**Background**

Builders of long-range first-person-view aircraft buy a bare frame and add their own motors, electronics, cameras and battery. We need a frame kit for a 7-inch quadcopter. It must carry a large battery and record clean video, and a pilot must be able to repair it in a field. We expect to sell 1,500 kits a year.

**Goals**

- Carry a 650 g battery and a 160 g action camera.
- Take 20 N of thrust at each motor, 40 N down at the battery and 10 N down at the action camera.
- Keep the propellers out of a 110° horizontal view from the action camera.
- Let the flight camera tilt by hand from level to 40° up, and cushion it from vibration.
- Let a broken arm be changed with one hand tool, leaving the other arms in place.
- Protect the arm ends from knocks in rough landings on grass and gravel.

**Constraints**

- Propellers are 177.8 mm in diameter, with at least 10 mm between tips.
- Width with propellers off: 350 mm at most, to fit a backpack.
- Kit mass: 260 g at most.
- Motors fix with four M3 screws on a 16 or 19 mm circle.
- Circuit boards fix on 20 and 25.5 mm squares (M2) or a 30.5 mm square (M3). The stack is up to 22 mm tall.
- Flight cameras are 19 to 20 mm wide, with M2 side screws.
- The action camera has the usual two-finger foot, with an M5 thumb screw and nut.
- The video aerial has a 3 to 3.6 mm stem. Battery straps are 20 mm wide.
- Cost of the packed kit, parts and labour: €40 at most.
- Motors, propellers, electronics, cameras and battery are the buyer's.

---

**Where the propellers leave room**

I start with the loads. Four motors at 20 N lift 80 N. With about 350 g of motors and electronics on top of frame, battery and camera, the aircraft weighs near 1.4 kg, so full thrust is about 6 g. That turns a 650 g battery into roughly 40 N and a 160 g camera into roughly 10 N, which agrees with the brief.

The compact layout is a square of 190 mm. It fails on the view. The action camera's pivot sits 34 mm ahead of the front motor line, and from there the two front discs leave only 96° clear. I keep 190 mm fore and aft but spread the front motors to 262 mm, which opens the view to 127°. A 310 mm track would open it further, but the arm ends add 47 mm, and 357 mm no longer fits the backpack. The rear motors have no view to clear, so they come in to 232 mm. Front and rear axes are then 190.6 mm apart, which leaves 12.8 mm between tips.

**Arms on edge, in pairs**

A flat arm is the simple choice. In a laminate of about 8 GPa, a bar 16 x 5 mm and 100 mm long has a second moment of 167 mm⁴ and bends 20 x 100³ / (3 x 8,000 x 167) = 5 mm at full thrust. It also puts 16 mm of width in the propeller's wash.

I stand the sheet on edge instead. A 2.5 mm truss tapers from 25.2 mm deep at the body to 9.2 mm at the motor. At mid-length its chord centres are 13.7 mm apart, so its second moment is 2 x 9.25 x 6.85² = 868 mm⁴. Two trusses give ten times the flat bar, and only 5 mm of edge faces the wash.

One truss alone would be useless sideways: its two chords have under 10 mm⁴ that way. So each arm is a V of two trusses, 32° apart, whose lines meet 5 mm beyond the motor axis. A 20 N side force becomes 20 / (2 sin 16°) = 36 N of push and pull. All eight trusses are alike.

At full thrust each truss sees about 1,040 N mm at the root. Over 21 mm between chord centres that is 50 N, or 6 MPa where the relief beside the tab leaves 3.4 x 2.5 mm of the chord. At the tip the reliefs leave 7.6 mm of depth, and 10 N x 24 mm / 24 mm³ gives 10 MPa, the higher of the two. Even tripled at a relief's notch, that is half the 60 MPa or so at which phenolic laminate breaks. Thrust does not size these chords; handling and crashes do.

**Holding an arm without glue**

Arms cut in one piece with the lower deck would save joints, but one broken arm would scrap the deck. Here each truss has a tab above and below at both ends. The root tabs enter two 2 mm decks, and the tip tabs enter two 2 mm pod plates.

Clamping needs care, because plates that close on the spacers first leave the truss loose. The shoulders measure 25.2 mm over 25 mm standoffs. With shoulders held to ±0.03 mm and standoffs to ±0.1 mm, at least 0.07 mm of nip remains. A standoff stands within 10 mm of every root slot to pull the decks in. The tabs are nominally 0.02 mm longer than their slots, so that an arm stands by itself during assembly; with ±0.03 mm on each, the loosest pair has 0.04 mm of play until it is clamped.

The 25.1 mm between decks also clears the 22 mm board stack. The lower deck repeats all three board patterns at three stations 50 mm apart. Battery straps pass through 25 x 3.8 mm slots in the top deck, and the battery lead through a 26 x 14 mm window. Motor wires run along the trusses.

**What the €40 buys**

The plates of one kit take about 0.09 m² of sheet. I reckon carbon fibre laminate at some €350 per m², or €32 a kit, which leaves too little for hardware and labour. Phenolic laminate at about a tenth of that leaves some €37 for the rest, so the plates are phenolic. The price is stiffness: it has about a sixth of carbon's. The same outlines can be cut in 3K carbon for a dearer kit.

Thicker decks would win some stiffness back. Each deck keeps about 120 cm² of sheet after its windows, so doubling both to 4 mm adds some 67 g and uses up the 260 g allowed. They stay at 2 mm, with ribs between the windows.

At 1,500 kits, routing suits the plates: it needs no dies. It asks for inside radii of at least 1.1 mm in the windows and 0.8 mm reliefs where square corners must seat. The soft pieces are moulded. Printing 6,000 bumpers at half an hour each would take 3,000 machine hours a year.

**Motor ends and cameras**

The motor plate has four radial slots that cover both bolt circles. The plate below it has a window, so a straight driver reaches the motor screws with the pod closed. A TPU bumper snaps over the lower plate and wraps the outer half of the pod.

The flight camera sits between two 2 mm cheeks, 23 mm apart, in silicone inserts. Their faces are 18.8 mm apart, so even a 19 mm camera touches both. Its screws slide in curved slots. The crossbars between the cheeks clear the tilt axis by 14 mm. A 20 mm camera whose face is 8 mm ahead of its screws sweeps a radius of √(10² + 8²) = 12.8 mm, which leaves 1.2 mm for the silicone to give. With the crossbars only 11.8 mm clear, the cheeks would be a little smaller, but I would expect such a camera to tilt only from about 5° to 35°.

The action camera has three TPU prongs above the nose, which give in a crash. A TPU holder on the two tail standoffs carries the aerial.

Standoffs, crossbars, screws and the two press nuts are bought. All 46 M3 screws are button heads with a 2 mm key.

**Assembly and repair**

Screws and standoffs go onto the lower deck first, then the four finished arms drop in from above. The camera cage and tail holder follow, then the top deck and the action camera mount with its thumb screw. To change an arm, the pilot takes out ten screws from above, lifts the top deck with the camera mount on it and pulls the arm up.

**Check against the brief**

- Width: met, 309 mm over the bumpers, of 350 mm allowed.
- Propeller gap: met, 12.8 mm for 10 mm.
- View: met, 127° in plan against 110°.
- Mass: met, under 239 g, the figure for carbon laminate, which is denser.
- Thrust of 20 N: met for the truss chords on the sums above; the whole arm is to be tested.
- Battery load of 40 N: to be tested. The deck is thin, and I rely on the battery's base to spread the load. The deck's stress and sag must be worked out first.
- Action camera load of 10 N: met at the screw. It bears on 5 x 7.2 mm of TPU, about 0.3 MPa, a hundredth of TPU's usual tensile strength. The thin deck under the mount is to be tested.
- Motor, board, camera, strap and aerial interfaces: met. The aerial's stem runs through a 3.8 mm bore into 2.8 mm jaws; the action camera's fingers enter 3.2 mm gaps. Stack height: met, 25.1 mm.
- Flight camera tilt: met, level to 45°, for bodies up to 8 mm ahead of their screws. Missed for deeper ones: the room for the silicone shrinks, and from 9.8 mm, where √(10² + 9.8²) = 14.0 mm, they can touch the crossbars. The crossbars must move out for those.
- Vibration and landing knocks: to be tested.
- Arm change: met for the frame, with one 2 mm key; the motor's screws and wires are the buyer's, who must still be asked for 2 mm key heads and plugs.
- Cost: not costed; hardware, moulding, routing, labour and packing must be priced against €40 before release. Phenolic sheet, eight identical trusses and routing without dies serve it.

Some weak spots stay open. I estimate the first arm vibration near 70 Hz, still to be tested. That is below a 6,000 rpm idle (100 Hz), but an idle of 4,200 rpm would excite it, and it is low for a sharp flight controller. If it proves true, the trusses need stiffer or thicker sheet. On flat ground the frame stands on its lower screw heads, and the bumpers hang 7.45 mm clear, so they work only on rough ground or in a tilted landing; if knocks get past them, their feet must be deeper. The four screws through the soft camera mount take only 0.1 N m and depend on thread locker, so at the nose the top deck rests on the cheeks' shoulders. Rigid sleeves must go into the mount's ears. The action camera needs a short thumb screw, since a long knob comes close to the front right propeller, and a propeller strike can hurt someone. The kit includes one whose knob ends 12 mm from its seat and 26 mm from the propeller's disc, and the kit's instructions must warn against fitting a longer one.

design.py (build123d, millimetres) builds the pieces and their assembly, and ends with product, the parts list, where each made piece names the folder of its shop programs. Its other words: bodies: what moves as one, the first standing still; joins: how the copies of a body hold; joints: a tree, each at 0 in the pose drawn; holds_by: the pair that keeps a setting, or hand, or load; stops: copies that meet at the end of a range; order: each copy with the way it comes from, and how far; show: about six seconds of the product at work; hosted: borne by the machine named in part_of; part_of: the larger machine; carries: the load of its use; yearly: how many are made in a year; spec: the ratings, loads, sizes and flows of such a product; tools: tool points with their payload.

FILE: design.py
"""7-inch FPV quadcopter frame kit with upright truss arms. Nose toward -y, the aircraft's left toward +x."""

import math

from build123d import *


# Laminate and routing; each batch of sheet is measured, and the slots follow its thickness
PLATE_T = 2
TRUSS_T = 2.5
CORNER_R = 1.1  # least inside radius of a window
RELIEF_R = 0.8  # at the corners of tabs and slots
SLOT_PLAY = 0.1  # of a slot over the sheet's thickness
TAB_TIGHT = 0.02  # by which a truss tab is longer than its slot, so that an arm stands by itself and cannot rock
TAB_H, TAB_LEAD = PLATE_T - 0.2, 0.4  # a tab stays under the face of its plate; its lead-in chamfer
SLOT_LEAD = 0.3  # chamfer on a slot's flanks, where the tab enters
NIP = 0.1  # by which each shoulder stands proud of the standoffs (+/-0.1 long), so that the plates always clamp it
FIT_TOLERANCE = 0.03  # either way, on the length of tabs and slots and over the shoulders
M3, M2 = 3, 2
M3_HOLE, M2_HOLE = 3.1, 2.1

# Screws and spacers
M3_HEAD = (5.7, 1.65, 2)  # ISO 7380: diameter, height, key
M2_HEAD = (3.5, 1.3, 1.3)
M2_COLLAR = (4.7, 0.4)  # of the flanged camera screws: diameter, height
STANDOFF_D = 5
CROSSBAR_D = 3.5
SPACER_CHAMFER = 0.1  # outside and at the thread; a standoff bears on a ring of 10 mm2, a crossbar on 4.8
STANDOFF_THREAD = 9  # depth at each end
CROSSBAR_THREAD = 5.5
PITCH = {M3: 0.5, M2: 0.4}
PRESS_NUT = (5.56, 1.5, 1.5)  # broaching nut KF2-M3: diameter and height of its body, length of its shank
PRESS_NUT_HOLE = 4.2
PRESS_NUT_SHANK = PRESS_NUT_HOLE + 0.05  # its knurl is 4.7 across and cuts into the laminate

# Heights; the frame stands on the heads of its lower screws
DECK_POST_L, POD_POST_L = 25, 9
DECK_GAP, POD_GAP = DECK_POST_L + NIP, POD_POST_L + NIP  # the plates spring by the nip, and are drawn flat, midway between shoulder and standoff
ROOT_H, TIP_H = DECK_POST_L + 2 * NIP, POD_POST_L + 2 * NIP  # over the shoulders
BOTTOM_Z = M3_HEAD[1]
MID_Z = BOTTOM_Z + PLATE_T + DECK_GAP / 2
TOP_Z = MID_Z + DECK_GAP / 2
POD_Z = MID_Z - POD_GAP / 2 - PLATE_T

# Motor axes of the left side, and the headings of their arms
FRONT_TRACK, REAR_TRACK, WHEELBASE = 262, 232, 190
FRONT_ARM = (FRONT_TRACK / 2, -WHEELBASE / 2, -16)
REAR_ARM = (REAR_TRACK / 2, WHEELBASE / 2, 25)
SPLAY = 16  # of each truss from its arm's centre line; all eight trusses are alike

# Truss: x from the middle of the root tab, y from mid height
TRUSS_SPAN = 84.5  # root tab to tip tab
ROOT_TAB, TIP_TAB = 10, 7
TRUSS_HEEL, TRUSS_TOE = 11, 7.8  # beyond the tabs' middles
TAPER_FROM, TAPER_TO = 10, 76.5  # the flat shoulders reach to the edges of the plates
CHORD, ROOT_CHORD, ROOT_POST, WEB = 3.7, 4.2, 5.8, 3.7
POSTS = (31.2, 59.3)
KNEE_R, END_R = 5, 0.5  # where the taper ends, and at the four corners
BRACES = ((13.3, 32), (46.4, 31))  # where each diagonal crosses mid height, and its slope

# Pod: x outward from the motor axis
HORN = 14.2  # along and across
HORN_R = 3.6
POD_SCREW = 20  # inboard
TIP_SLOT = (-19, 6.8)
POD_BACK, POD_CORNER = -26.3, (-24.5, 13.2)
POD_WAIST_R, POD_NOSE_R, POD_CORNER_R = 66, 24, 1.5
MOTOR_CIRCLES = (16, 19)  # the two M3 bolt circles of 22xx to 28xx motors
MOTOR_CLOCK = 26
MOTOR_RELIEF_D = 7.2
POD_WINDOW = [(11.5, 12.5, 6), (-11.5, 9.5, 6)]  # a straight driver of 3.5 mm reaches all motor screws, with the plate either way up

# Bumper
BUMPER_WALL, BUMPER_PLAY, BUMPER_FOOT, BUMPER_EDGE_R = 2, 0.1, 2.2, 0.8
CATCH, CATCH_L, CATCH_ARC = 0.7, 6, (-25, 130)  # over each horn of the floor plate: reach, ramp, start and sweep
CATCH_Z = PLATE_T + 2 * BUMPER_PLAY
HEAD_ROOM_D, HEAD_ROOM_BACK = 7.2, 1.5  # in the foot, round each horn screw
DRIVER_SLOT_W = 4  # in the foot, under the outer motor screws
GRIP = 0.2  # by which a soft piece is tight on its seat
DRAFT = 0.6
LEAN = math.tan(math.radians(DRAFT))

# Decks; a corner of an edge or window is (x, y, radius)
MOUNT_Y, MOUNT_PITCH = -121.6, 32.5
NOSE_POST = (MOUNT_PITCH / 2, MOUNT_Y - MOUNT_PITCH / 2)
PRESS_NUT_AT = (MOUNT_PITCH / 2, MOUNT_Y + MOUNT_PITCH / 2)
TAIL_POST = (16, 89)
DECK_POSTS = [NOSE_POST, (29.5, -89.2), (41.7, -46.2), (35.5, 32.4), TAIL_POST]
LUG_END, LUG_OUTER, LUG_INNER = 10.3, 6.7, 13.3  # from a root slot's middle

# Top deck
STRAP_X, STRAP_Y, STRAP_PITCH, STRAP_SLOT = 25.5, -6.5, 50, (25, 3.8)  # for 20 mm straps
AERIAL_X, AERIAL_D = 35, 7
LEAD_WINDOW_Y, LEAD_WINDOW = 37.8, (26, 14, 6)
VENT_W = 2.6
CHEVRON = [(11, 21), (0, 7)]
VENT_HOLE_Y = 18.3
GRILLE_Y, GRILLE_PITCH, GRILLE_L = 59.5, 5.4, 25
TOP_SIDE_WINDOWS = [[(17.2, 2), (7, -6), (17.2, -14.7)], [(15.4, -38.5), (6.4, -50.4), (15.4, -62.5)]]
TOP_MIDDLE_WINDOWS = [[(0, -17.5, CORNER_R), (11.8, -26.6, CORNER_R), (0, -42.3, CORNER_R)], [(0, -58.5, CORNER_R), (20.7, -87.2, 4)]]
TOP_NOSE_WINDOW = [(7.5, -102.5, 1.5), (6, -130, 3)]  # its front end

# Bottom deck
BOARD_Y, BOARD_PITCH = -9, 50
BOARD_PATTERNS = ((30.5, M3_HOLE), (25.5, M2_HOLE), (20, M2_HOLE))  # flight stack and video unit squares
VIDEO_Y, VIDEO_SQUARE = BOARD_Y - BOARD_PITCH, BOARD_PATTERNS[1][0]  # where the video unit's four screws stand
BOTTOM_SIDE_WINDOWS = [[(14.3, 45.8), (8.7, 41), (16.8, 32.8)], [(14.7, -52.8), (8.5, -59), (14.5, -65.3)]]
BOTTOM_MIDDLE_WINDOWS = [
    [(13.8, 72, 1.5), (12.5, 62.5, 3), (0, 50, CORNER_R)],
    [(0, 31.5, CORNER_R), (15.8, 16, CORNER_R), (0, 0.5, CORNER_R)],
    [(0, -18.5, CORNER_R), (15.8, -34, CORNER_R), (0, -49.5, CORNER_R)],
    [(0, -68, CORNER_R), (13.5, -82, 1.5)],
]
BOTTOM_NOSE_WINDOW = [(8.3, -102.5, 1.5), (6.3, -130, 3)]  # its front end

# Camera cage: the cheek is drawn in y and in height over the bottom deck's underside
CAGE_W = 23
CAMERA_W = 19  # FPV cameras of 19 to 20 mm, with M2 side screws: the narrowest still presses both flanges onto the cheeks
FLANGE_T, FLANGE_RIM = (CAGE_W - CAMERA_W + GRIP) / 2, 1.5
FLANGE_SLOPE = (4, 1)  # width and depth: the camera bears only on the middle, which gives into the window, so that the widest still tilts by hand
LIP_T, LIP_RIM, LIP_LEAD = 0.6, 0.6, 0.4  # outside the cheek, so that the screws cannot draw the plug in
CROSSBARS = [(-150.6, 32.2), (-160.9, 3.3)]  # set 14 clear of the tilt axis, for a 20 mm camera with its face 8 ahead of the screws
CHEEK_BACK, CHEEK_TAB, CHEEK_LOW_TAB_Y = -127, 6.5, -136.5
CHEEK_TOP_TAB_Y = CHEEK_BACK - CHEEK_TAB / 2
CHEEK_LOW, CHEEK_HIGH = (PLATE_T + (DECK_GAP + way * ROOT_H) / 2 for way in (-1, 1))  # its shoulders
CHEEK_FRONT = [(-145, CHEEK_HIGH, 0), (-149.6, 36.6, 3), (-164.2, 24.3, 19), (-164.2, 9.5, 12), (-163.6, -0.3, 2.8), (-154, 2.6, 20), (-146, CHEEK_LOW, 10)]
CHEEK_HOLLOW = (-131.3, 14.5, 28)
CHEEK_WINDOW = [(-136, 16), (-142.5, 5.5), (-136, 5.5)]
OVAL_AT, OVAL, OVAL_TILT = (-149.3, 15.7), (17.6, 12.4), -15
KEY_R = 1.1
PIVOT_AHEAD = 3  # tilt axis from the oval's middle; the single-screw slot lies as far behind
CAMERA_SCREW_R = 3
TILT_SWEEP, TILT_SET = 60, 30  # of the curved slots, and of the screws ahead of the slots' middle; a camera goes from level to 45 degrees up
PIVOT_SLOT_L = 4.5

# Action camera mount: three prongs for the GoPro two-finger foot and its M5 thumb screw
BASE_T, BASE_EAR_R, BASE_WAIST_R, BASE_EDGE_R = 3, 4, 35, 0.6
PRONGS_W, PRONG_R, PRONG_T, FINGER_GAP = 22, 7.5, 3, 3.2
PRONG_DRAFT = 1
FINGER_R = 7.8  # the gaps' floors are dished to clear the fingers
PRONG_AXIS = (-7.3, 11)  # y from the base's middle, height over the deck
PRONG_HEEL, GAP_FLOOR = 10.5, 6
PRONG_EDGE_R, PRONG_ROOT_R = 0.8, 0.9
THUMB_HOLE, NUT_AF = 5.2, 8 - GRIP  # the pocket grips an M5 nut, DIN 934
NUT_DEPTH = 4.2
NUT_LEAD = 0.4
THUMB_SEAT_D = 10.5  # for the thumb screw's collar, as deep as the nut's pocket, so that the usual 18 mm shank fills the nut
THUMB_SCREW = (5, 18, 0.8)  # diameter, length, pitch
THUMB_HEAD = ((10, 5), (14, 7))  # collar and knob: diameter, height; short, to stay 26 clear of the front right propeller

# Tail holder
HOLDER_W, HOLDER_T, HOLDER_H, HOLDER_CHAMFER = 39.4, 7.8, 15, 1.2
HOLDER_BEVEL = (1.2, 25)  # of the rear lower edge between the standoffs: size, length
HOLDER_LIFT = 7.5  # over the bottom deck
GRIP_L, BORE_PLAY, BORE_LEAD = 3, 0.15, 0.3  # a bore grips its standoff over this length only, and clears it elsewhere
MAST_D, MAST_ANGLE, MAST_Z, MAST_L, MAST_ROOT_R = 6.6, 45, 9, 10, 1
MAST_BORE, MAST_BORE_L, DRILL_POINT = 3.8, 8.5, 118  # a clearance hole, drilled since no slide draws at a slant
JAW_GAP, JAW_BACK = 2.8, 1.5  # a moulded slot under the mast pinches aerial stems of 3 to 3.6 mm; the y at which it ends

ON_BASE = (Align.CENTER, Align.CENTER, Align.MIN)
HANGING = (Align.CENTER, Align.CENTER, Align.MAX)
UPRIGHT, OVER = Rot(0, 0, 0), Rot(180, 0, 0)


def sides(points):
    """Each point, and its twin on the right side."""
    return [(s * x, y) for x, y in points for s in (1, -1)]


def mirrored(half):
    """A whole outline from its corners (x, y, radius) on the side of +x."""
    return half + [(-x, y, r) for x, y, r in reversed(half) if x]


def about_x(half):
    """A whole outline from its corners (x, y, radius) on the side of +y."""
    return half + [(x, -y, r) for x, y, r in reversed(half) if y]


def rounded(corners):
    """The polygon through corners (x, y, radius), each rounded by its radius."""
    with BuildSketch() as face:
        with BuildLine():
            FilletPolyline(*[c[:2] for c in corners], radius=[c[2] for c in corners], close=True)
        make_face()
    return face.sketch


def arm_place(arm, side=1):
    """A motor axis on the floor, with x outward along its arm."""
    x, y, heading = arm
    return Pos(side * x, y) * Rot(0, 0, heading if side > 0 else 180 - heading)


def tip_slot(leg):
    """A truss's tip tab in its pod, with x outward along the truss."""
    return Pos(TIP_SLOT[0], leg * TIP_SLOT[1]) * Rot(0, 0, -leg * SPLAY)


def root_slot(arm, leg, side=1):
    return arm_place(arm, side) * tip_slot(leg) * Pos(-TRUSS_SPAN, 0)


def lug(arm, leg):
    """The two corners of the deck lug that takes a middle truss, the rear one first."""
    corners = [((root_slot(arm, leg) * Pos(LUG_END, leg * across)).position, r) for across, r in ((LUG_OUTER, 2), (-LUG_INNER, 3))]
    return [(p.X, p.Y, r) for p, r in corners][::leg]


ARMS = [(arm, side) for arm in (FRONT_ARM, REAR_ARM) for side in (1, -1)]
PODS = [arm_place(arm, side) for arm, side in ARMS]
ROOT_SLOTS = [root_slot(arm, leg, side) for arm, side in ARMS for leg in (1, -1)]
HORNS = [(HORN, HORN), (HORN, -HORN)]
POD_POSTS = [*HORNS, (-POD_SCREW, 0)]
CHEEK_X = CAGE_W / 2 + PLATE_T / 2

# The slots of each plate: place, length, width
TRUSS_SLOT_W, CHEEK_SLOT = TRUSS_T + SLOT_PLAY, (CHEEK_TAB + SLOT_PLAY, PLATE_T + SLOT_PLAY)
POD_SLOTS = [(tip_slot(leg), TIP_TAB - TAB_TIGHT, TRUSS_SLOT_W) for leg in (1, -1)]
TOP_SLOTS, BOTTOM_SLOTS = (
    [(place, ROOT_TAB - TAB_TIGHT, TRUSS_SLOT_W) for place in ROOT_SLOTS] + [(Pos(*at) * Rot(0, 0, 90), *CHEEK_SLOT) for at in sides([(CHEEK_X, y)])]
    for y in (CHEEK_TOP_TAB_Y, CHEEK_LOW_TAB_Y)
)

# Deck outlines, from the tail to the nose
TAIL_EDGE = [(0, 91.3, 60), (20.3, 94.7, 5)]
NOSE_EDGE = [(22, -104.6, 2), (18.6, -123, 70), (21, -140.5, 4), (14, -145.3, 4), (0, -138.5, 20)]
TOP_EDGE = [
    *TAIL_EDGE, (24.7, 70, 40), (31.3, 55, 12), (31.3, 39.3, 1.5), *lug(REAR_ARM, -1), (31.5, 7.8, 10), (44.3, -6.3, 8),
    (30.5, -21, 9), *lug(FRONT_ARM, 1), (31.3, -48.6, 2), (31.3, -75, 25), (37.5, -85.5, 8), (37.5, -103.3, 3), *NOSE_EDGE,
]
BOTTOM_EDGE = [
    *TAIL_EDGE, (24.6, 73, 10), (22, 57, 70), (25.3, 35.5, 2), *lug(REAR_ARM, -1), (18, -7, 10), *lug(FRONT_ARM, 1),
    (25.3, -45.5, 3), (22.3, -66, 90), (24, -82.7, 2), (37.5, -84.3, 3), (37.5, -103.3, 3), *NOSE_EDGE,
]


def tab_slot(tab):
    """The slot for a truss tab, relieved sideways at its four corners."""
    length = tab - TAB_TIGHT
    with BuildSketch() as slot:
        Rectangle(length, TRUSS_SLOT_W)
        with GridLocations(length - 2 * RELIEF_R, 0, 2, 1):
            SlotCenterToCenter(TRUSS_SLOT_W, 2 * RELIEF_R, rotation=90)
    return slot.sketch


def cheek_slot():
    """The slot for a cheek tab, relieved diagonally to keep a web beside the standoff's hole."""
    length, width = CHEEK_SLOT
    inset = 1.3 * RELIEF_R
    with BuildSketch() as slot:
        Rectangle(width, length)
        with GridLocations(0, length - inset, 1, 2):
            SlotCenterToCenter(width - inset, 2 * RELIEF_R)
    return slot.sketch


def lead_ins(slots, upper):
    """The chamfers on the flanks of a plate's slots, in its upper or its lower face."""
    face = Pos(0, 0, PLATE_T) * OVER if upper else UPRIGHT
    with BuildPart() as chamfers:
        for place, length, width in slots:
            with BuildSketch(Plane(place * face)):
                SlotOverall(length - SLOT_PLAY, width + 2 * SLOT_LEAD)
            extrude(amount=2 * SLOT_LEAD, taper=45)
    return chamfers.part


def deck_outline(edge, side_windows, middle_windows, cheek_y):
    """What the two decks have in common: edge, windows between the ribs, tab slots and standoff holes."""
    with BuildSketch() as deck:
        add(rounded(mirrored(edge)))
        for window in middle_windows:
            add(rounded(mirrored(window)), mode=Mode.SUBTRACT)
        for window in side_windows:
            for side in (1, -1):
                add(rounded([(side * x, y, CORNER_R) for x, y in window]), mode=Mode.SUBTRACT)
        with Locations(*ROOT_SLOTS):
            add(tab_slot(ROOT_TAB), mode=Mode.SUBTRACT)
        with Locations(*sides([(CHEEK_X, cheek_y)])):
            add(cheek_slot(), mode=Mode.SUBTRACT)
        with Locations(*sides(DECK_POSTS)):
            Circle(M3_HOLE / 2, mode=Mode.SUBTRACT)
    return deck.sketch


def make_top_deck():
    tip, apex = CHEVRON
    with BuildPart() as deck:
        extrude(deck_outline(TOP_EDGE, TOP_SIDE_WINDOWS, [*TOP_MIDDLE_WINDOWS, TOP_NOSE_WINDOW], CHEEK_TOP_TAB_Y), PLATE_T, dir=(0, 0, 1))
        with BuildSketch():  # strap slots, aerial holes, battery lead window, press nut holes
            with Locations((0, STRAP_Y)), GridLocations(2 * STRAP_X, STRAP_PITCH, 2, 3):
                SlotOverall(*STRAP_SLOT, rotation=90)
            with Locations(*sides([(AERIAL_X, STRAP_Y)])):
                Circle(AERIAL_D / 2)
            with Locations((0, LEAD_WINDOW_Y)):
                RectangleRounded(*LEAD_WINDOW)
            with Locations(*sides([PRESS_NUT_AT])):
                Circle(PRESS_NUT_HOLE / 2)
        extrude(amount=PLATE_T, mode=Mode.SUBTRACT)
        with BuildSketch():  # the vents behind the stack
            with BuildLine(mode=Mode.PRIVATE) as chevron:
                FilletPolyline(tip, apex, (-tip[0], tip[1]), radius=VENT_W)
            SlotArc(chevron.wire(), VENT_W)
            with Locations((0, GRILLE_Y)), GridLocations(0, GRILLE_PITCH, 1, 3):
                SlotOverall(GRILLE_L, VENT_W)
            with Locations((0, VENT_HOLE_Y)):
                Circle(M3_HOLE / 2)
        extrude(amount=PLATE_T, mode=Mode.SUBTRACT)
        add(lead_ins(TOP_SLOTS, upper=False), mode=Mode.SUBTRACT)
    return deck.part


def make_bottom_deck():
    with BuildPart() as deck:
        extrude(deck_outline(BOTTOM_EDGE, BOTTOM_SIDE_WINDOWS, [*BOTTOM_MIDDLE_WINDOWS, BOTTOM_NOSE_WINDOW], CHEEK_LOW_TAB_Y), PLATE_T, dir=(0, 0, 1))
        with BuildSketch(), Locations((0, BOARD_Y)), GridLocations(0, BOARD_PITCH, 1, 3):
            for square, hole in BOARD_PATTERNS:
                with GridLocations(square, square, 2, 2):
                    Circle(hole / 2)
        extrude(amount=PLATE_T, mode=Mode.SUBTRACT)
        add(lead_ins(BOTTOM_SLOTS, upper=True), mode=Mode.SUBTRACT)
    return deck.part


def tab(length):
    """A tab that stands on y = 0, with its lead-ins."""
    with BuildSketch() as face:
        Rectangle(length, TAB_H, align=(Align.CENTER, Align.MIN))
        chamfer(face.vertices().group_by(Axis.Y)[-1], TAB_LEAD)
    return face.sketch


def make_truss():
    root, tip = ROOT_H / 2, TIP_H / 2
    slope = (root - tip) / (TAPER_TO - TAPER_FROM)
    edge = [(-TRUSS_HEEL, root, END_R), (TAPER_FROM, root, 0), (TAPER_TO, tip, KNEE_R), (TRUSS_SPAN + TRUSS_TOE, tip, END_R)]
    web = [(ROOT_POST - TRUSS_HEEL, root - ROOT_CHORD, 0), (TAPER_FROM + (ROOT_CHORD - CHORD) / slope, root - ROOT_CHORD, 0), (TAPER_FROM + (root - CHORD) / slope, 0, 0)]
    with BuildPart() as truss:
        with BuildSketch():
            add(rounded(about_x(edge)))
            for x, y, length in ((0, root, ROOT_TAB), (TRUSS_SPAN, tip, TIP_TAB)):
                with Locations((x, 0)), PolarLocations(0, 2), Locations((0, y)):
                    add(tab(length))
                    with GridLocations(length + 2 * RELIEF_R, 0, 2, 1):
                        Circle(RELIEF_R, mode=Mode.SUBTRACT)
        extrude(amount=TRUSS_T)
        with BuildSketch() as windows:
            add(rounded(about_x(web)))
            with Locations(*[(x, 0) for x in POSTS]):
                Rectangle(WEB, DECK_GAP, mode=Mode.SUBTRACT)
            with Locations(*[Pos(x, 0) * Rot(0, 0, -angle) for x, angle in BRACES]):
                Rectangle(2 * DECK_GAP, WEB, mode=Mode.SUBTRACT)
            fillet(windows.vertices(), CORNER_R)
        extrude(amount=TRUSS_T, mode=Mode.SUBTRACT)
    return truss.part


def pod_outline(grow=0):
    """The pod's horned outline, grown all round but at the back: hollow flanks and nose that run into the horns."""
    horn, corner = Vector(HORN, HORN), Vector(POD_CORNER)
    nose = Vector(HORN + math.sqrt((POD_NOSE_R + HORN_R) ** 2 - HORN**2), 0)
    reach, chord = POD_WAIST_R + HORN_R, (horn - corner).length
    along = (POD_WAIST_R**2 - reach**2 + chord**2) / (2 * chord)
    way = (horn - corner).normalized()
    waist = corner + way * along + way.rotate(Axis.Z, 90) * math.sqrt(POD_WAIST_R**2 - along**2)
    start = corner + (waist - corner).normalized() * grow
    flank_end, nose_end = (horn + (centre - horn).normalized() * (HORN_R + grow) for centre in (waist, nose))
    with BuildSketch() as face:
        with BuildLine() as line:
            RadiusArc(start, flank_end, grow - POD_WAIST_R)
            RadiusArc(flank_end, nose_end, HORN_R + grow)
            mirror(line.line, Plane.XZ)
            ThreePointArc(nose_end, (nose.X - POD_NOSE_R + grow, 0), (nose_end.X, -nose_end.Y))
            ThreePointArc(start, (POD_BACK, 0), (start.X, -start.Y))
        make_face()
        fillet(face.vertices().group_by(Axis.X)[0], POD_CORNER_R)
    return face.sketch


def pod_plate():
    """What the upper and the lower plate of a pod have in common."""
    with BuildSketch() as face:
        add(pod_outline())
        with Locations(tip_slot(1), tip_slot(-1)):
            add(tab_slot(TIP_TAB), mode=Mode.SUBTRACT)
        with Locations(*POD_POSTS):
            Circle(M3_HOLE / 2, mode=Mode.SUBTRACT)
    return face.sketch


def make_motor_plate():
    small, large = MOTOR_CIRCLES
    with BuildPart() as plate:
        extrude(pod_plate(), PLATE_T, dir=(0, 0, 1))
        Hole(MOTOR_RELIEF_D / 2)
        with BuildSketch(), PolarLocations((small + large) / 4, 4, MOTOR_CLOCK):
            SlotCenterToCenter((large - small) / 2, M3_HOLE)
        extrude(amount=PLATE_T, mode=Mode.SUBTRACT)
        add([lead_ins(POD_SLOTS, upper) for upper in (True, False)], mode=Mode.SUBTRACT)
    return plate.part


def make_pod_floor():
    with BuildPart() as plate:
        extrude(pod_plate(), PLATE_T, dir=(0, 0, 1))
        extrude(rounded(about_x(POD_WINDOW)), PLATE_T, dir=(0, 0, 1), mode=Mode.SUBTRACT)
        add(lead_ins(POD_SLOTS, upper=True), mode=Mode.SUBTRACT)
    return plate.part


def oval(grow=0):
    """The soft mount's seat, with a key in each long side."""
    length, width = (size + 2 * grow for size in OVAL)
    with BuildSketch() as face:
        SlotOverall(length, width)
        with GridLocations(0, width, 1, 2):
            Circle(KEY_R, mode=Mode.SUBTRACT)
        fillet(face.vertices().filter_by_position(Axis.X, -1.1 * KEY_R, 1.1 * KEY_R), CORNER_R)
    return face.sketch


def make_cheek():
    """Drawn with x aft and y up, about the middle of its oval."""
    edge = [*CHEEK_FRONT, (CHEEK_BACK, CHEEK_LOW, END_R), CHEEK_HOLLOW, (CHEEK_BACK, CHEEK_HIGH, 0)]
    with BuildPart() as cheek:
        with BuildSketch(), Locations((-OVAL_AT[0], -OVAL_AT[1])):
            add(rounded(edge))
            with Locations((CHEEK_TOP_TAB_Y, CHEEK_HIGH)):
                add(tab(CHEEK_TAB))
                with Locations((-CHEEK_TAB / 2 - RELIEF_R, 0)):
                    Circle(RELIEF_R, mode=Mode.SUBTRACT)
            with Locations((CHEEK_FRONT[0][0] + RELIEF_R, CHEEK_HIGH)):
                Circle(RELIEF_R, mode=Mode.SUBTRACT)
            with Locations((CHEEK_LOW_TAB_Y, CHEEK_LOW)):
                add(tab(CHEEK_TAB), rotation=180)
                with GridLocations(CHEEK_TAB + 2 * RELIEF_R, 0, 2, 1):
                    Circle(RELIEF_R, mode=Mode.SUBTRACT)
            add(rounded([(x, y, CORNER_R) for x, y in CHEEK_WINDOW]), mode=Mode.SUBTRACT)
            with Locations(*CROSSBARS):
                Circle(M2_HOLE / 2, mode=Mode.SUBTRACT)
        extrude(amount=PLATE_T)
        with BuildSketch():
            add(oval(), rotation=OVAL_TILT)
        extrude(amount=PLATE_T, mode=Mode.SUBTRACT)
    return cheek.part


def make_soft_mount():
    """A grommet: the flange lies below z = 0, the plug and its lip above; x points aft."""
    width = M2 - GRIP  # the slots pinch the screws
    with BuildPart() as mount:
        with BuildSketch():
            SlotOverall(*(size + 2 * FLANGE_RIM for size in OVAL))
        extrude(amount=-FLANGE_T)
        land = mount.faces().sort_by(Axis.Z)[0]
        chamfer(land.edges(), *FLANGE_SLOPE, reference=land)
        extrude(oval(FLANGE_RIM), FLANGE_T, dir=(0, 0, -1), mode=Mode.INTERSECT)  # the keys' notches
        extrude(oval(GRIP), PLATE_T, dir=(0, 0, 1))  # tight on each side
        with BuildSketch(Plane.XY.offset(PLATE_T)):
            add(oval(LIP_RIM))
        extrude(amount=LIP_T)
        chamfer(mount.faces().sort_by(Axis.Z)[-1].edges(), LIP_LEAD)
        with BuildSketch():
            with Locations((-PIVOT_AHEAD, 0)), PolarLocations(0, 2):
                with BuildLine(mode=Mode.PRIVATE) as track:
                    CenterArc((0, 0), CAMERA_SCREW_R, 90 - TILT_SWEEP / 2, TILT_SWEEP)
                SlotArc(track.edge(), width)
            with Locations((PIVOT_AHEAD, 0)):
                SlotOverall(PIVOT_SLOT_L, width)
        extrude(amount=FLANGE_T + PLATE_T, both=True, mode=Mode.SUBTRACT)
    return mount.part


def head_rooms():
    """The openings in a bumper's foot round the horn screws, each out to the wall under its catch."""
    with BuildSketch() as plan:
        for x, y in HORNS:
            with Locations(Pos(x, y) * Rot(0, 0, math.copysign(45, y))):
                Circle(HEAD_ROOM_D / 2)
                with Locations((-HEAD_ROOM_BACK, 0)):
                    Rectangle(2 * HORN_R, 4 * HORN_R, align=(Align.MIN, Align.CENTER))
        add(pod_outline(BUMPER_PLAY), mode=Mode.INTERSECT)
    return plan.sketch


BUMPER_H = BUMPER_FOOT + POD_GAP + 2 * PLATE_T
BUMPER_RIM = Plane((0, 0, BUMPER_H - BUMPER_FOOT), x_dir=(1, 0, 0), z_dir=(0, 0, -1))


def bumper_envelope():
    """The bumper's outside, solid; z = 0 is the underside of the pod's floor plate."""
    with BuildPart() as solid:
        with BuildSketch(BUMPER_RIM):
            add(pod_outline(BUMPER_PLAY + BUMPER_WALL + BUMPER_H * LEAN))
            split(bisect_by=Plane.YZ)
        extrude(amount=BUMPER_H, taper=DRAFT)
        fillet(solid.faces().sort_by(Axis.Z)[0].edges().sort_by(Axis.X)[1:], BUMPER_EDGE_R)
    return solid.part


def bumper_room():
    """The room for the pod inside the bumper's wall."""
    depth = BUMPER_H - BUMPER_FOOT - CATCH_Z
    with BuildPart() as room:
        with BuildSketch():
            add(pod_outline(BUMPER_PLAY))
        extrude(amount=CATCH_Z)
        with BuildSketch(BUMPER_RIM):
            add(pod_outline(BUMPER_PLAY + depth * LEAN))
        extrude(amount=depth, taper=DRAFT)
    return room.part


def bumper_catches():
    """A ramp inside each horn of the wall, which rides over the floor plate and snaps in above it."""
    start, sweep = CATCH_ARC
    nose, root = HORN_R - CATCH, HORN_R + BUMPER_WALL / 4
    out = Vector(1, 0).rotate(Axis.Z, start)
    with BuildPart() as catches:
        with BuildSketch(Plane((HORN, HORN, CATCH_Z), x_dir=out, z_dir=out.rotate(Axis.Z, -90))):
            Polygon((nose, 0), (root, 0), (root, CATCH_L), align=None)
        revolve(axis=Axis((HORN, HORN, 0), (0, 0, 1)), revolution_arc=sweep)
        mirror(about=Plane.XZ)
    return catches.part


def bumper_openings():
    """The openings in the foot, for the horn screws' heads and for a driver on the motor screws of either plate."""
    small, large = MOTOR_CIRCLES
    with BuildPart() as openings:
        with BuildSketch():
            add(head_rooms())
            for clock in (MOTOR_CLOCK, -MOTOR_CLOCK):
                with Locations(*[at for at in PolarLocations((small + large) / 4, 4, clock) if at.position.X > 0]):
                    SlotCenterToCenter((large - small) / 2, DRIVER_SLOT_W)
        extrude(amount=-BUMPER_FOOT)
    return openings.part


def make_bumper():
    """A cup that wraps the horns and covers the pod's outer half as a landing foot. It is pushed on from below."""
    with BuildPart() as bumper:
        add(bumper_envelope())
        add([bumper_room(), bumper_openings()], mode=Mode.SUBTRACT)
        add(bumper_catches())
    return bumper.part


def mount_base():
    """Four ears round the screws, with hollow sides between them."""
    ear = Vector(MOUNT_PITCH / 2, MOUNT_PITCH / 2)
    hollow = Vector(ear.X + math.sqrt((BASE_WAIST_R + BASE_EAR_R) ** 2 - ear.Y**2), 0)
    touch, crown = ear + (hollow - ear).normalized() * BASE_EAR_R, ear + ear.normalized() * BASE_EAR_R
    quarter = [Vector(touch.X, -touch.Y), touch, crown, Vector(touch.Y, touch.X)]
    with BuildSketch() as base:
        with BuildLine():
            for turn in range(0, 360, 90):
                start, meet, tip, end = (p.rotate(Axis.Z, turn) for p in quarter)
                RadiusArc(start, meet, BASE_WAIST_R)
                ThreePointArc(meet, tip, end)
        make_face()
    return base.sketch


def prong_profile():
    """The prongs from the side: round over the thumb screw, and sloping down to the heel."""
    heel, axis = Vector(PRONG_HEEL, BASE_T), Vector(PRONG_AXIS)
    back = axis + (heel - axis).normalized().rotate(Axis.Z, math.degrees(math.acos(PRONG_R / (heel - axis).length))) * PRONG_R
    front = axis + Vector(-PRONG_R, 0).rotate(Axis.Z, -PRONG_DRAFT)
    toe = (front.X - (front.Y - BASE_T) * math.tan(math.radians(PRONG_DRAFT)), BASE_T)
    with BuildSketch(Plane.YZ) as profile:
        with BuildLine():
            Polyline(front, toe, heel, back)
            ThreePointArc(back, axis + Vector(0, PRONG_R), front)
        make_face()
    return profile.sketch


def make_camera_mount():
    height = PRONG_AXIS[1] + PRONG_R + 1  # of the cuts
    with BuildPart() as mount:
        extrude(prong_profile(), PRONGS_W, both=True)
        with BuildSketch(Plane.XZ):
            Trapezoid(PRONGS_W + 2 * PRONG_AXIS[1] * math.tan(math.radians(PRONG_DRAFT)), height, 90 - PRONG_DRAFT, align=(Align.CENTER, Align.MIN))
        extrude(amount=MOUNT_PITCH, both=True, mode=Mode.INTERSECT)
        flanks = mount.faces().sort_by(Axis.X)
        fillet([edge for face in (flanks[0], flanks[-1]) for edge in face.edges().sort_by(Axis.Z)[1:]], PRONG_EDGE_R)
        Box(2 * MOUNT_PITCH, 2 * MOUNT_PITCH, BASE_T, align=ON_BASE)
        fillet(mount.faces().filter_by(Plane.XY).sort_by(Axis.Z)[-1].inner_wires()[0].edges(), PRONG_ROOT_R)
        extrude(mount_base(), height, dir=(0, 0, 1), mode=Mode.INTERSECT)
        fillet(mount.faces().filter_by(Plane.XY).sort_by(Axis.Z)[-1].outer_wire().edges(), BASE_EDGE_R)
        with BuildPart(mode=Mode.SUBTRACT):  # gaps for the fingers, true to size at the screw
            with BuildSketch(Plane.XZ), GridLocations(PRONG_T + FINGER_GAP, 0, 2, 1), Locations((0, height)):
                Trapezoid(FINGER_GAP + 2 * (height - PRONG_AXIS[1]) * LEAN, height, 90 - DRAFT, rotation=180, align=(Align.CENTER, Align.MIN))
            extrude(amount=MOUNT_PITCH, both=True)
            with BuildSketch(Plane.YZ):
                with Locations((0, GAP_FLOOR)):
                    Rectangle(MOUNT_PITCH, height, align=(Align.CENTER, Align.MIN))
                with Locations(PRONG_AXIS):
                    Circle(FINGER_R)
            extrude(amount=PRONGS_W, both=True, mode=Mode.INTERSECT)
        add([thumb_screw_room(), thumb_screw_seat()], mode=Mode.SUBTRACT)
        with GridLocations(MOUNT_PITCH, MOUNT_PITCH, 2, 2):
            Hole(M3_HOLE / 2)
    return mount.part


def thumb_screw_room(reach=PRONGS_W):
    """The cross hole, and the pocket for the M5 nut in the left prong."""
    with BuildPart() as room:
        with BuildSketch(Plane.YZ), Locations(PRONG_AXIS):
            Circle(THUMB_HOLE / 2)
        extrude(amount=reach, both=True)
        with BuildSketch(Plane.YZ.offset(PRONGS_W / 2 - NUT_DEPTH)), Locations(PRONG_AXIS):
            RegularPolygon(NUT_AF / 2, 6, major_radius=False, rotation=30)
        extrude(amount=NUT_DEPTH + 1, taper=-DRAFT)
        for out in (-NUT_LEAD, 1):
            with BuildSketch(Plane.YZ.offset(PRONGS_W / 2 + out)), Locations(PRONG_AXIS):
                RegularPolygon(NUT_AF / 2 + NUT_LEAD + out, 6, major_radius=False, rotation=30)
        loft()
    return room.part


def thumb_screw_seat():
    """The counterbore in the right prong, with its draft and lead-in."""
    face, floor, radius = -PRONGS_W / 2, NUT_DEPTH - PRONGS_W / 2, THUMB_SEAT_D / 2
    mouth = radius + (NUT_DEPTH - NUT_LEAD) * LEAN
    with BuildPart() as seat:
        with BuildSketch(Plane((0, *PRONG_AXIS))):
            Polygon((floor, 0), (floor, radius), (face + NUT_LEAD, mouth), (face - NUT_LEAD, mouth + 2 * NUT_LEAD), (face - 1, mouth + 2 * NUT_LEAD), (face - 1, 0), align=None)
        revolve(axis=Axis((0, *PRONG_AXIS), (1, 0, 0)))
    return seat.part


MAST_PLANE = Plane((0, 0, MAST_Z), x_dir=(1, 0, 0), z_dir=(0, math.cos(math.radians(MAST_ANGLE)), math.sin(math.radians(MAST_ANGLE))))


def post_bore(height):
    """A bore that slides down over a standoff: lead-in, a clear length with draft, and the gripping land at the top."""
    tight, clear, step = (STANDOFF_D - GRIP) / 2, (STANDOFF_D + BORE_PLAY) / 2, height - GRIP_L
    mouth = clear + step * LEAN
    with BuildPart() as bore:
        with BuildSketch(Plane.XZ):
            Polygon((0, 0), (mouth + BORE_LEAD, 0), (mouth, BORE_LEAD), (clear, step - 2 * BORE_LEAD), (tight, step), (tight, height), (0, height), align=None)
        revolve(axis=Axis.Z)
    return bore.part


def holder_blank():
    """The tail holder as moulded: a block that slides onto the tail standoffs, with a slanted mast and the jaws under it."""
    bevel, length = HOLDER_BEVEL
    roof = [(y, MAST_Z + y * math.tan(math.radians(MAST_ANGLE)) + MAST_BORE / 2 / math.cos(math.radians(MAST_ANGLE))) for y in (JAW_BACK, -HOLDER_T)]
    with BuildPart() as blank:
        with BuildSketch(Plane((0, 0, HOLDER_H), x_dir=(1, 0, 0), z_dir=(0, 0, -1))) as plan:
            Rectangle(HOLDER_W, HOLDER_T)
            chamfer(plan.vertices(), HOLDER_CHAMFER)
        extrude(amount=HOLDER_H, taper=DRAFT)
        with Locations(MAST_PLANE):
            Cylinder(MAST_D / 2, MAST_L, rotation=(0, 0, 90), align=ON_BASE)
        fillet(blank.edges(Select.NEW), MAST_ROOT_R)
        with BuildSketch(Plane.YZ), Locations((HOLDER_T / 2, 0)):
            RegularPolygon(bevel + HOLDER_H * LEAN, 4)
        extrude(amount=length / 2, both=True, mode=Mode.SUBTRACT)
        with GridLocations(2 * TAIL_POST[0], 0, 2, 1):
            add(post_bore(HOLDER_H), mode=Mode.SUBTRACT)
        with BuildPart(mode=Mode.SUBTRACT):
            with BuildSketch(), Locations((0, JAW_BACK)):
                Rectangle(JAW_GAP + 2 * MAST_Z * LEAN, HOLDER_T, align=(Align.CENTER, Align.MAX))
            extrude(amount=HOLDER_H, taper=DRAFT)
            with BuildSketch(Plane.YZ):
                Polygon((-HOLDER_T, 0), (JAW_BACK, 0), *roof, align=None)
            extrude(amount=JAW_GAP, both=True, mode=Mode.INTERSECT)
    return blank.part


def make_tail_holder():
    """The mast guides the stem of the video aerial; the bore's point leads it in between the jaws."""
    with BuildPart() as holder:
        add(holder_blank())
        with Locations(MAST_PLANE.offset(MAST_L - MAST_BORE_L)):
            Cylinder(MAST_BORE / 2, MAST_L, align=ON_BASE, mode=Mode.SUBTRACT)
            Cone(0, MAST_BORE / 2, MAST_BORE / 2 / math.tan(math.radians(DRILL_POINT / 2)), align=HANGING, mode=Mode.SUBTRACT)
    return holder.part


def spacer(diameter, length, thread, depth=None):
    """A round spacer along z, tapped through, or so deep at each end."""
    with BuildPart() as part:
        Cylinder(diameter / 2, length, align=ON_BASE)
        chamfer(part.edges().filter_by(GeomType.CIRCLE), SPACER_CHAMFER)
        with Locations(Pos(0, 0, length), OVER):
            CounterSinkHole(thread / 2, thread / 2 + SPACER_CHAMFER, depth or length, 90)
    return part.part


def make_deck_standoff():
    return spacer(STANDOFF_D, DECK_POST_L, M3, STANDOFF_THREAD)


def make_pod_standoff():
    return spacer(STANDOFF_D, POD_POST_L, M3)


def make_crossbar():
    return spacer(CROSSBAR_D, CAGE_W, M2, CROSSBAR_THREAD)


def make_screw(thread, length):
    """Button head with hexagon socket; the head bears on z = 0."""
    diameter, height, key = M3_HEAD if thread == M3 else M2_HEAD
    rim, crown, tip = 0.15 * height, 0.65 * key, 0.12 * thread
    with BuildPart() as screw:
        with BuildSketch(Plane.XZ):
            with BuildLine():
                Polyline((crown, height), (0, height), (0, -length), (thread / 2 - tip, -length), (thread / 2, tip - length), (thread / 2, 0), (diameter / 2, 0), (diameter / 2, rim))
                RadiusArc((diameter / 2, rim), (crown, height), -0.6 * diameter)
            make_face()
        revolve(axis=Axis.Z)
        with BuildSketch(Plane.XY.offset(height)):
            RegularPolygon(key / 2, 6, major_radius=False)
        extrude(amount=-0.65 * height, mode=Mode.SUBTRACT)
    return screw.part


def make_camera_screw(length):
    """Its collar spreads the load over the silicone."""
    diameter, height = M2_COLLAR
    with BuildPart() as screw:
        add(make_screw(M2, length))
        Cylinder(diameter / 2, height, align=ON_BASE)
    return screw.part


def make_thumb_screw():
    """The collar bears on z = 0, with the knob above it."""
    (collar, step), (knob, height) = THUMB_HEAD
    with BuildPart() as screw:
        Cylinder(THUMB_SCREW[0] / 2, THUMB_SCREW[1], align=HANGING)
        Cylinder(collar / 2, step, align=ON_BASE)
        with Locations((0, 0, step)):
            Cylinder(knob / 2, height, align=ON_BASE)
    return screw.part


def make_press_nut():
    body, height, length = PRESS_NUT
    with BuildPart() as nut:
        Cylinder(body / 2, height, align=ON_BASE)
        Cylinder(PRESS_NUT_SHANK / 2, length, align=HANGING)
        Hole(M3 / 2)
    return nut.part

ON_EDGE = Rot(90, 0, 0)
SIDEWAYS = Plane.YZ.location  # x aft, y up, z to the left
OVAL_PLACE = Pos(0, OVAL_AT[0], BOTTOM_Z + OVAL_AT[1]) * SIDEWAYS
MOUNT_PLACES = [OVAL_PLACE * Rot(0, 0, OVAL_TILT) * turn * Pos(0, 0, CAGE_W / 2) for turn in (UPRIGHT, OVER)]
TILT_PLACE = OVAL_PLACE * Rot(0, 0, OVAL_TILT) * Pos(-PIVOT_AHEAD, 0)
CAGE_SCREWS = [turn * Pos(0, 0, CAGE_W / 2 + PLATE_T) for turn in (UPRIGHT, OVER)]  # on the left and the right cheek
TILT_RANGE = [TILT_SET - TILT_SWEEP / 2, TILT_SET + TILT_SWEEP / 2]

if __name__ == "__main__":
    truss, motor_plate, pod_floor, bumper = make_truss(), make_motor_plate(), make_pod_floor(), make_bumper()
    cheek, soft_mount, crossbar = make_cheek(), make_soft_mount(), make_crossbar()
    deck_standoff, pod_standoff, press_nut = make_deck_standoff(), make_pod_standoff(), make_press_nut()
    m3x6, m3x8, m3x10 = (make_screw(M3, length) for length in (6, 8, 10))
    m2x6, m2x8 = (make_screw(M2, length) for length in (6, 8))
    camera_screw = make_camera_screw(6)
    posts = sides(DECK_POSTS)
    bars = [Pos(0, y, BOTTOM_Z + z) * SIDEWAYS for y, z in CROSSBARS]
    pod_top, mount_top = POD_Z + POD_GAP + 2 * PLATE_T, TOP_Z + PLATE_T + BASE_T
    plate_turns = [Pos(0, 0, pod_top - PLATE_T), Pos(0, 0, pod_top) * OVER]  # the one plate is turned over on two of the arms
    assembly = Compound(children=[
        Pos(0, 0, BOTTOM_Z) * make_bottom_deck(),  # Bottom deck-1
        Pos(0, 0, TOP_Z) * make_top_deck(),  # Top deck-1
        *[slot * Pos(0, TRUSS_T / 2, MID_Z) * ON_EDGE * truss for slot in ROOT_SLOTS],  # Truss
        *[pod * Pos(0, 0, POD_Z) * pod_floor for pod in PODS],  # Pod floor
        *[pod * plate_turns[k] * motor_plate for pod, k in zip(PODS, (0, 1, 1, 0))],  # Motor plate
        *[pod * Pos(0, 0, POD_Z) * bumper for pod in PODS],  # Bumper
        *[pod * Pos(x, y, MID_Z - POD_POST_L / 2) * pod_standoff for pod in PODS for x, y in POD_POSTS],  # Pod standoff
        *[pod * Pos(x, y, POD_Z) * OVER * m3x6 for pod in PODS for x, y in POD_POSTS],  # Pod screw
        *[pod * Pos(x, y, pod_top) * m3x6 for pod in PODS for x, y in POD_POSTS],  # Pod screw
        *[Pos(x, y, MID_Z - DECK_POST_L / 2) * deck_standoff for x, y in posts],  # Deck standoff
        *[Pos(x, y, BOTTOM_Z) * OVER * m3x10 for x, y in posts],  # Deck screw
        *[Pos(x, y, TOP_Z + PLATE_T) * m3x10 for x, y in posts[2:]],  # Deck screw
        *[Pos(x, y, mount_top) * m3x10 for x, y in posts[:2]],  # Deck screw
        *[Pos(x, y, mount_top) * m3x8 for x, y in sides([PRESS_NUT_AT])],  # Mount screw
        *[Pos(x, y, TOP_Z) * OVER * press_nut for x, y in sides([PRESS_NUT_AT])],  # Press nut
        *[Pos(0, VIDEO_Y, BOTTOM_Z) * corner * OVER * m2x8 for corner in GridLocations(VIDEO_SQUARE, VIDEO_SQUARE, 2, 2)],  # Video unit screw
        *[OVAL_PLACE * Pos(0, 0, side * CHEEK_X - PLATE_T / 2) * cheek for side in (1, -1)],  # Cheek
        *[place * soft_mount for place in MOUNT_PLACES],  # Soft mount
        *[bar * Pos(0, 0, -CAGE_W / 2) * crossbar for bar in bars],  # Crossbar
        *[bar * seat * m2x6 for seat in CAGE_SCREWS for bar in bars],  # Crossbar screw
        *[TILT_PLACE * Rot(0, 0, TILT_SET) * Pos(0, k * CAMERA_SCREW_R) * seat * Pos(0, 0, LIP_T) * camera_screw for seat in CAGE_SCREWS for k in (1, -1)],  # Camera screw
        Pos(0, MOUNT_Y, TOP_Z + PLATE_T) * make_camera_mount(),  # Camera mount-1
        Pos(0, MOUNT_Y + PRONG_AXIS[0], TOP_Z + PLATE_T + PRONG_AXIS[1]) * SIDEWAYS * OVER * Pos(0, 0, PRONGS_W / 2 - NUT_DEPTH) * make_thumb_screw(),  # Thumb screw-1
        Pos(0, TAIL_POST[1], BOTTOM_Z + PLATE_T + HOLDER_LIFT) * make_tail_holder(),  # Tail holder-1
    ])


def copies(name, *numbers):
    return [f"{name}-{n}" for n in numbers]


def m2_screw(length, head="button head"):
    return {"bought": f"{head} socket screw M2x{length}", "material": "steel", "finish": SCREW_FINISH, "threads": [{"male": True, "d": M2, "pitch": PITCH[M2], "from": [0, 0, 0], "to": [0, 0, -length]}]}


def standoff(diameter, length, thread, depth=None):
    spans = [(0, depth), (length, length - depth)] if depth else [(length, 0)]
    threads = [{"male": False, "d": thread, "pitch": PITCH[thread], "from": [0, 0, start], "to": [0, 0, end]} for start, end in spans]
    return {"bought": f"round aluminium standoff M{thread}x{length}, {diameter} mm across", **ANODISED, "threads": threads}


def post_steps(screw, post, numbers):
    """The driver holds each screw up through its plate, and the standoff is run down onto it."""
    return [step for n in numbers for step in ({"put": copies(screw, n), "from": DOWN, "travel": 12}, {"put": copies(post, n), "from": UP, "travel": 12})]


def arm_steps(k):
    """Builds arm k, 0 to 3, on its floor plate."""
    three = range(3 * k + 1, 3 * k + 4)
    return [
        {"put": copies("Pod floor", k + 1)},
        *post_steps("Pod screw", "Pod standoff", three),
        {"put": copies("Truss", 2 * k + 1, 2 * k + 2), "from": UP, "travel": 20},
        {"put": copies("Motor plate", k + 1), "from": UP, "travel": 10},
        {"put": copies("Pod screw", *[n + 12 for n in three]), "from": UP, "travel": 10},
        {"put": copies("Bumper", k + 1), "from": DOWN, "travel": 20},
    ]


UP, DOWN, LEFT, RIGHT = [0, 0, 1], [0, 0, -1], [1, 0, 0], [-1, 0, 0]
FLIGHT_LAMINATE = "3K carbon fibre laminate"
LAMINATE = {"material": "phenolic laminate", "finish": "#4a4b4d plastic"}
TPU = {"material": "TPU", "finish": "#1c1c1d plastic"}
ANODISED = {"material": "aluminium 6061-T6", "finish": "#38393b anodised aluminium"}
SCREW_FINISH = "#6c6d70 steel"
BATTERY_AT = [0, STRAP_Y, TOP_Z + PLATE_T]
ACTION_CAMERA_AT = [0, MOUNT_Y + PRONG_AXIS[0], TOP_Z + PLATE_T + PRONG_AXIS[1]]

# The kit is sold without motors, boards, cameras or cables: it has no drives and no supply.
product = {
    "name": "7-inch FPV quadcopter frame",
    "yearly": 1500,
    "part_of": "FPV quadcopter, whose camera and video unit take the eight free M2 screws, and whose action camera brings the thumb screw's nut",
    "pieces": {
        "Bottom deck": {"folder": "bottom_deck", **LAMINATE},
        "Top deck": {"folder": "top_deck", **LAMINATE},
        "Truss": {"folder": "truss", **LAMINATE},
        "Pod floor": {"folder": "pod_floor", **LAMINATE},
        "Motor plate": {"folder": "motor_plate", **LAMINATE},
        "Cheek": {"folder": "cheek", **LAMINATE},
        "Bumper": {"folder": "bumper", **TPU},
        "Camera mount": {"folder": "camera_mount", **TPU},
        "Tail holder": {"folder": "tail_holder", **TPU},
        "Soft mount": {"folder": "soft_mount", "material": "silicone", "finish": "#303032 rubber"},  # 70 Shore A
        "Deck standoff": standoff(STANDOFF_D, DECK_POST_L, M3, STANDOFF_THREAD),
        "Pod standoff": standoff(STANDOFF_D, POD_POST_L, M3),
        "Crossbar": standoff(CROSSBAR_D, CAGE_W, M2, CROSSBAR_THREAD),
        # Screws into standoffs take medium thread locker and 0.5 N m (M3) or 0.15 N m (M2), about 80 MPa on the laminate
        # The four screws through the camera mount's soft ears (Deck screw-19 and -20, both mount screws) take thread locker and only 0.1 N m
        "Pod screw": {"bought": "ISO7380 M3x6", "finish": SCREW_FINISH},
        "Deck screw": {"bought": "ISO7380 M3x10", "finish": SCREW_FINISH},
        "Mount screw": {"bought": "ISO7380 M3x8", "finish": SCREW_FINISH},
        "Press nut": {"bought": "knurled broaching nut KF2-M3", "material": "steel", "finish": "zinc steel",
                      "threads": [{"male": False, "d": M3, "pitch": PITCH[M3], "from": [0, 0, PRESS_NUT[1]], "to": [0, 0, -PRESS_NUT[2]]}]},
        "Camera screw": {**m2_screw(6, "flanged button head"), "hosted": True},
        "Crossbar screw": m2_screw(6),
        "Thumb screw": {"bought": "short knurled thumb screw M5x18, knob 14 mm across", **ANODISED, "hosted": True,  # its nut comes with the buyer's action camera
                        "threads": [{"male": True, "d": THUMB_SCREW[0], "pitch": THUMB_SCREW[2], "from": [0, 0, 0], "to": [0, 0, -THUMB_SCREW[1]]}]},
        "Video unit screw": {**m2_screw(8), "hosted": True},  # loose in the deck until the buyer's unit is on them
    },
    # The four camera screws move as one only once the buyer's camera is between them
    "bodies": {"frame": ["Bottom deck-1"], "camera screws": copies("Camera screw", 1, 2, 3, 4)},
    "joins": [
        *[[f"Press nut-{n}", "Top deck-1", "press"] for n in (1, 2)],
        *[[f"Soft mount-{n}", f"Cheek-{n}", "press"] for n in (1, 2)],
        *[["Tail holder-1", post, "press"] for post in copies("Deck standoff", 9, 10)],
        *[[f"Bumper-{n}", f"Pod floor-{n}", "snap"] for n in (1, 2, 3, 4)],
    ],
    # The four rotor axes and the action camera's tilt lie in the buyer's motors and camera: only their seats are here
    "joints": [
        {"name": "camera tilt", "type": "hinge", "on": "frame", "moves": "camera screws", "at": list(TILT_PLACE.position), "axis": RIGHT,
         "range": TILT_RANGE, "holds_by": ["Camera screw-1", "Soft mount-1"]},
    ],
    # The stops are the soft ends of the silicone slots, which give under a hard push
    "stops": [{"joint": "camera tilt", "at": end, "between": ["Camera screw-1", "Soft mount-1"]} for end in TILT_RANGE],
    "order": [
        {"put": ["Bottom deck-1"]},
        *post_steps("Deck screw", "Deck standoff", range(1, 11)),
        {"put": copies("Video unit screw", 1, 2, 3, 4), "from": DOWN, "travel": 12},
        *[step for k in range(4) for step in ({"group": f"arm {k + 1}", "steps": arm_steps(k)}, {"put": [f"@arm {k + 1}"], "from": UP, "travel": 35})],
        {"group": "right cheek", "steps": [{"put": ["Cheek-2"]}, {"put": ["Soft mount-2"], "from": LEFT, "travel": 8}]},
        {"group": "cage", "steps": [
            {"put": ["Cheek-1"]},
            {"put": ["Soft mount-1"], "from": RIGHT, "travel": 8},
            {"put": copies("Crossbar", 1, 2), "from": RIGHT, "travel": 10},
            {"put": copies("Crossbar screw", 1, 2), "from": LEFT, "travel": 10},
            {"put": ["@right cheek"], "from": RIGHT, "travel": 10},
            {"put": copies("Crossbar screw", 3, 4), "from": RIGHT, "travel": 10},
        ]},
        {"put": ["@cage"], "from": UP, "travel": 35},
        {"put": ["Tail holder-1"], "from": UP, "travel": 25},
        {"group": "top deck", "steps": [{"put": ["Top deck-1"]}, {"put": copies("Press nut", 1, 2), "from": DOWN, "travel": 5}]},
        {"put": ["@top deck"], "from": UP, "travel": 20},
        {"put": copies("Deck screw", *range(11, 19)), "from": UP, "travel": 12},
        {"put": ["Camera mount-1"], "from": UP, "travel": 10},
        {"put": [*copies("Deck screw", 19, 20), *copies("Mount screw", 1, 2)], "from": UP, "travel": 14},
        {"put": ["Thumb screw-1"], "from": RIGHT, "travel": 22},
        {"put": copies("Camera screw", 1, 2), "from": LEFT, "travel": 10},
        {"put": copies("Camera screw", 3, 4), "from": RIGHT, "travel": 10},
    ],
    "show": [{"move": {"camera tilt": 60}, "seconds": 2}, {"move": {"camera tilt": 15}, "seconds": 2}, {"move": {"camera tilt": 40}, "seconds": 2}],
    "tools": [
        {"on": "Top deck-1", "at": BATTERY_AT, "payload_kg": 0.65},
        {"on": "Camera mount-1", "at": ACTION_CAMERA_AT, "payload_kg": 0.16},
    ],
    "carries": [{"on": ["Top deck-1"], "newtons": 6.5}, {"on": ["Camera mount-1"], "newtons": 1.6}],
    "spec": {
        "grams": 239,
        "mates": [*[["Bottom deck-1", f"holes {square}"] for square, _ in BOARD_PATTERNS], *[["Motor plate-1", f"PCD {circle}"] for circle in MOTOR_CIRCLES]],
        "loads": [
            *[{"on": plate, "newtons": 20, "way": UP} for plate in copies("Motor plate", 1, 2, 3, 4)],  # full thrust of a 7-inch propeller
            {"on": "Top deck-1", "newtons": 40, "way": DOWN, "at": BATTERY_AT},  # battery and action camera at full thrust, about 6 g
            {"on": "Camera mount-1", "newtons": 10, "way": DOWN, "at": ACTION_CAMERA_AT},
        ],
    },
}
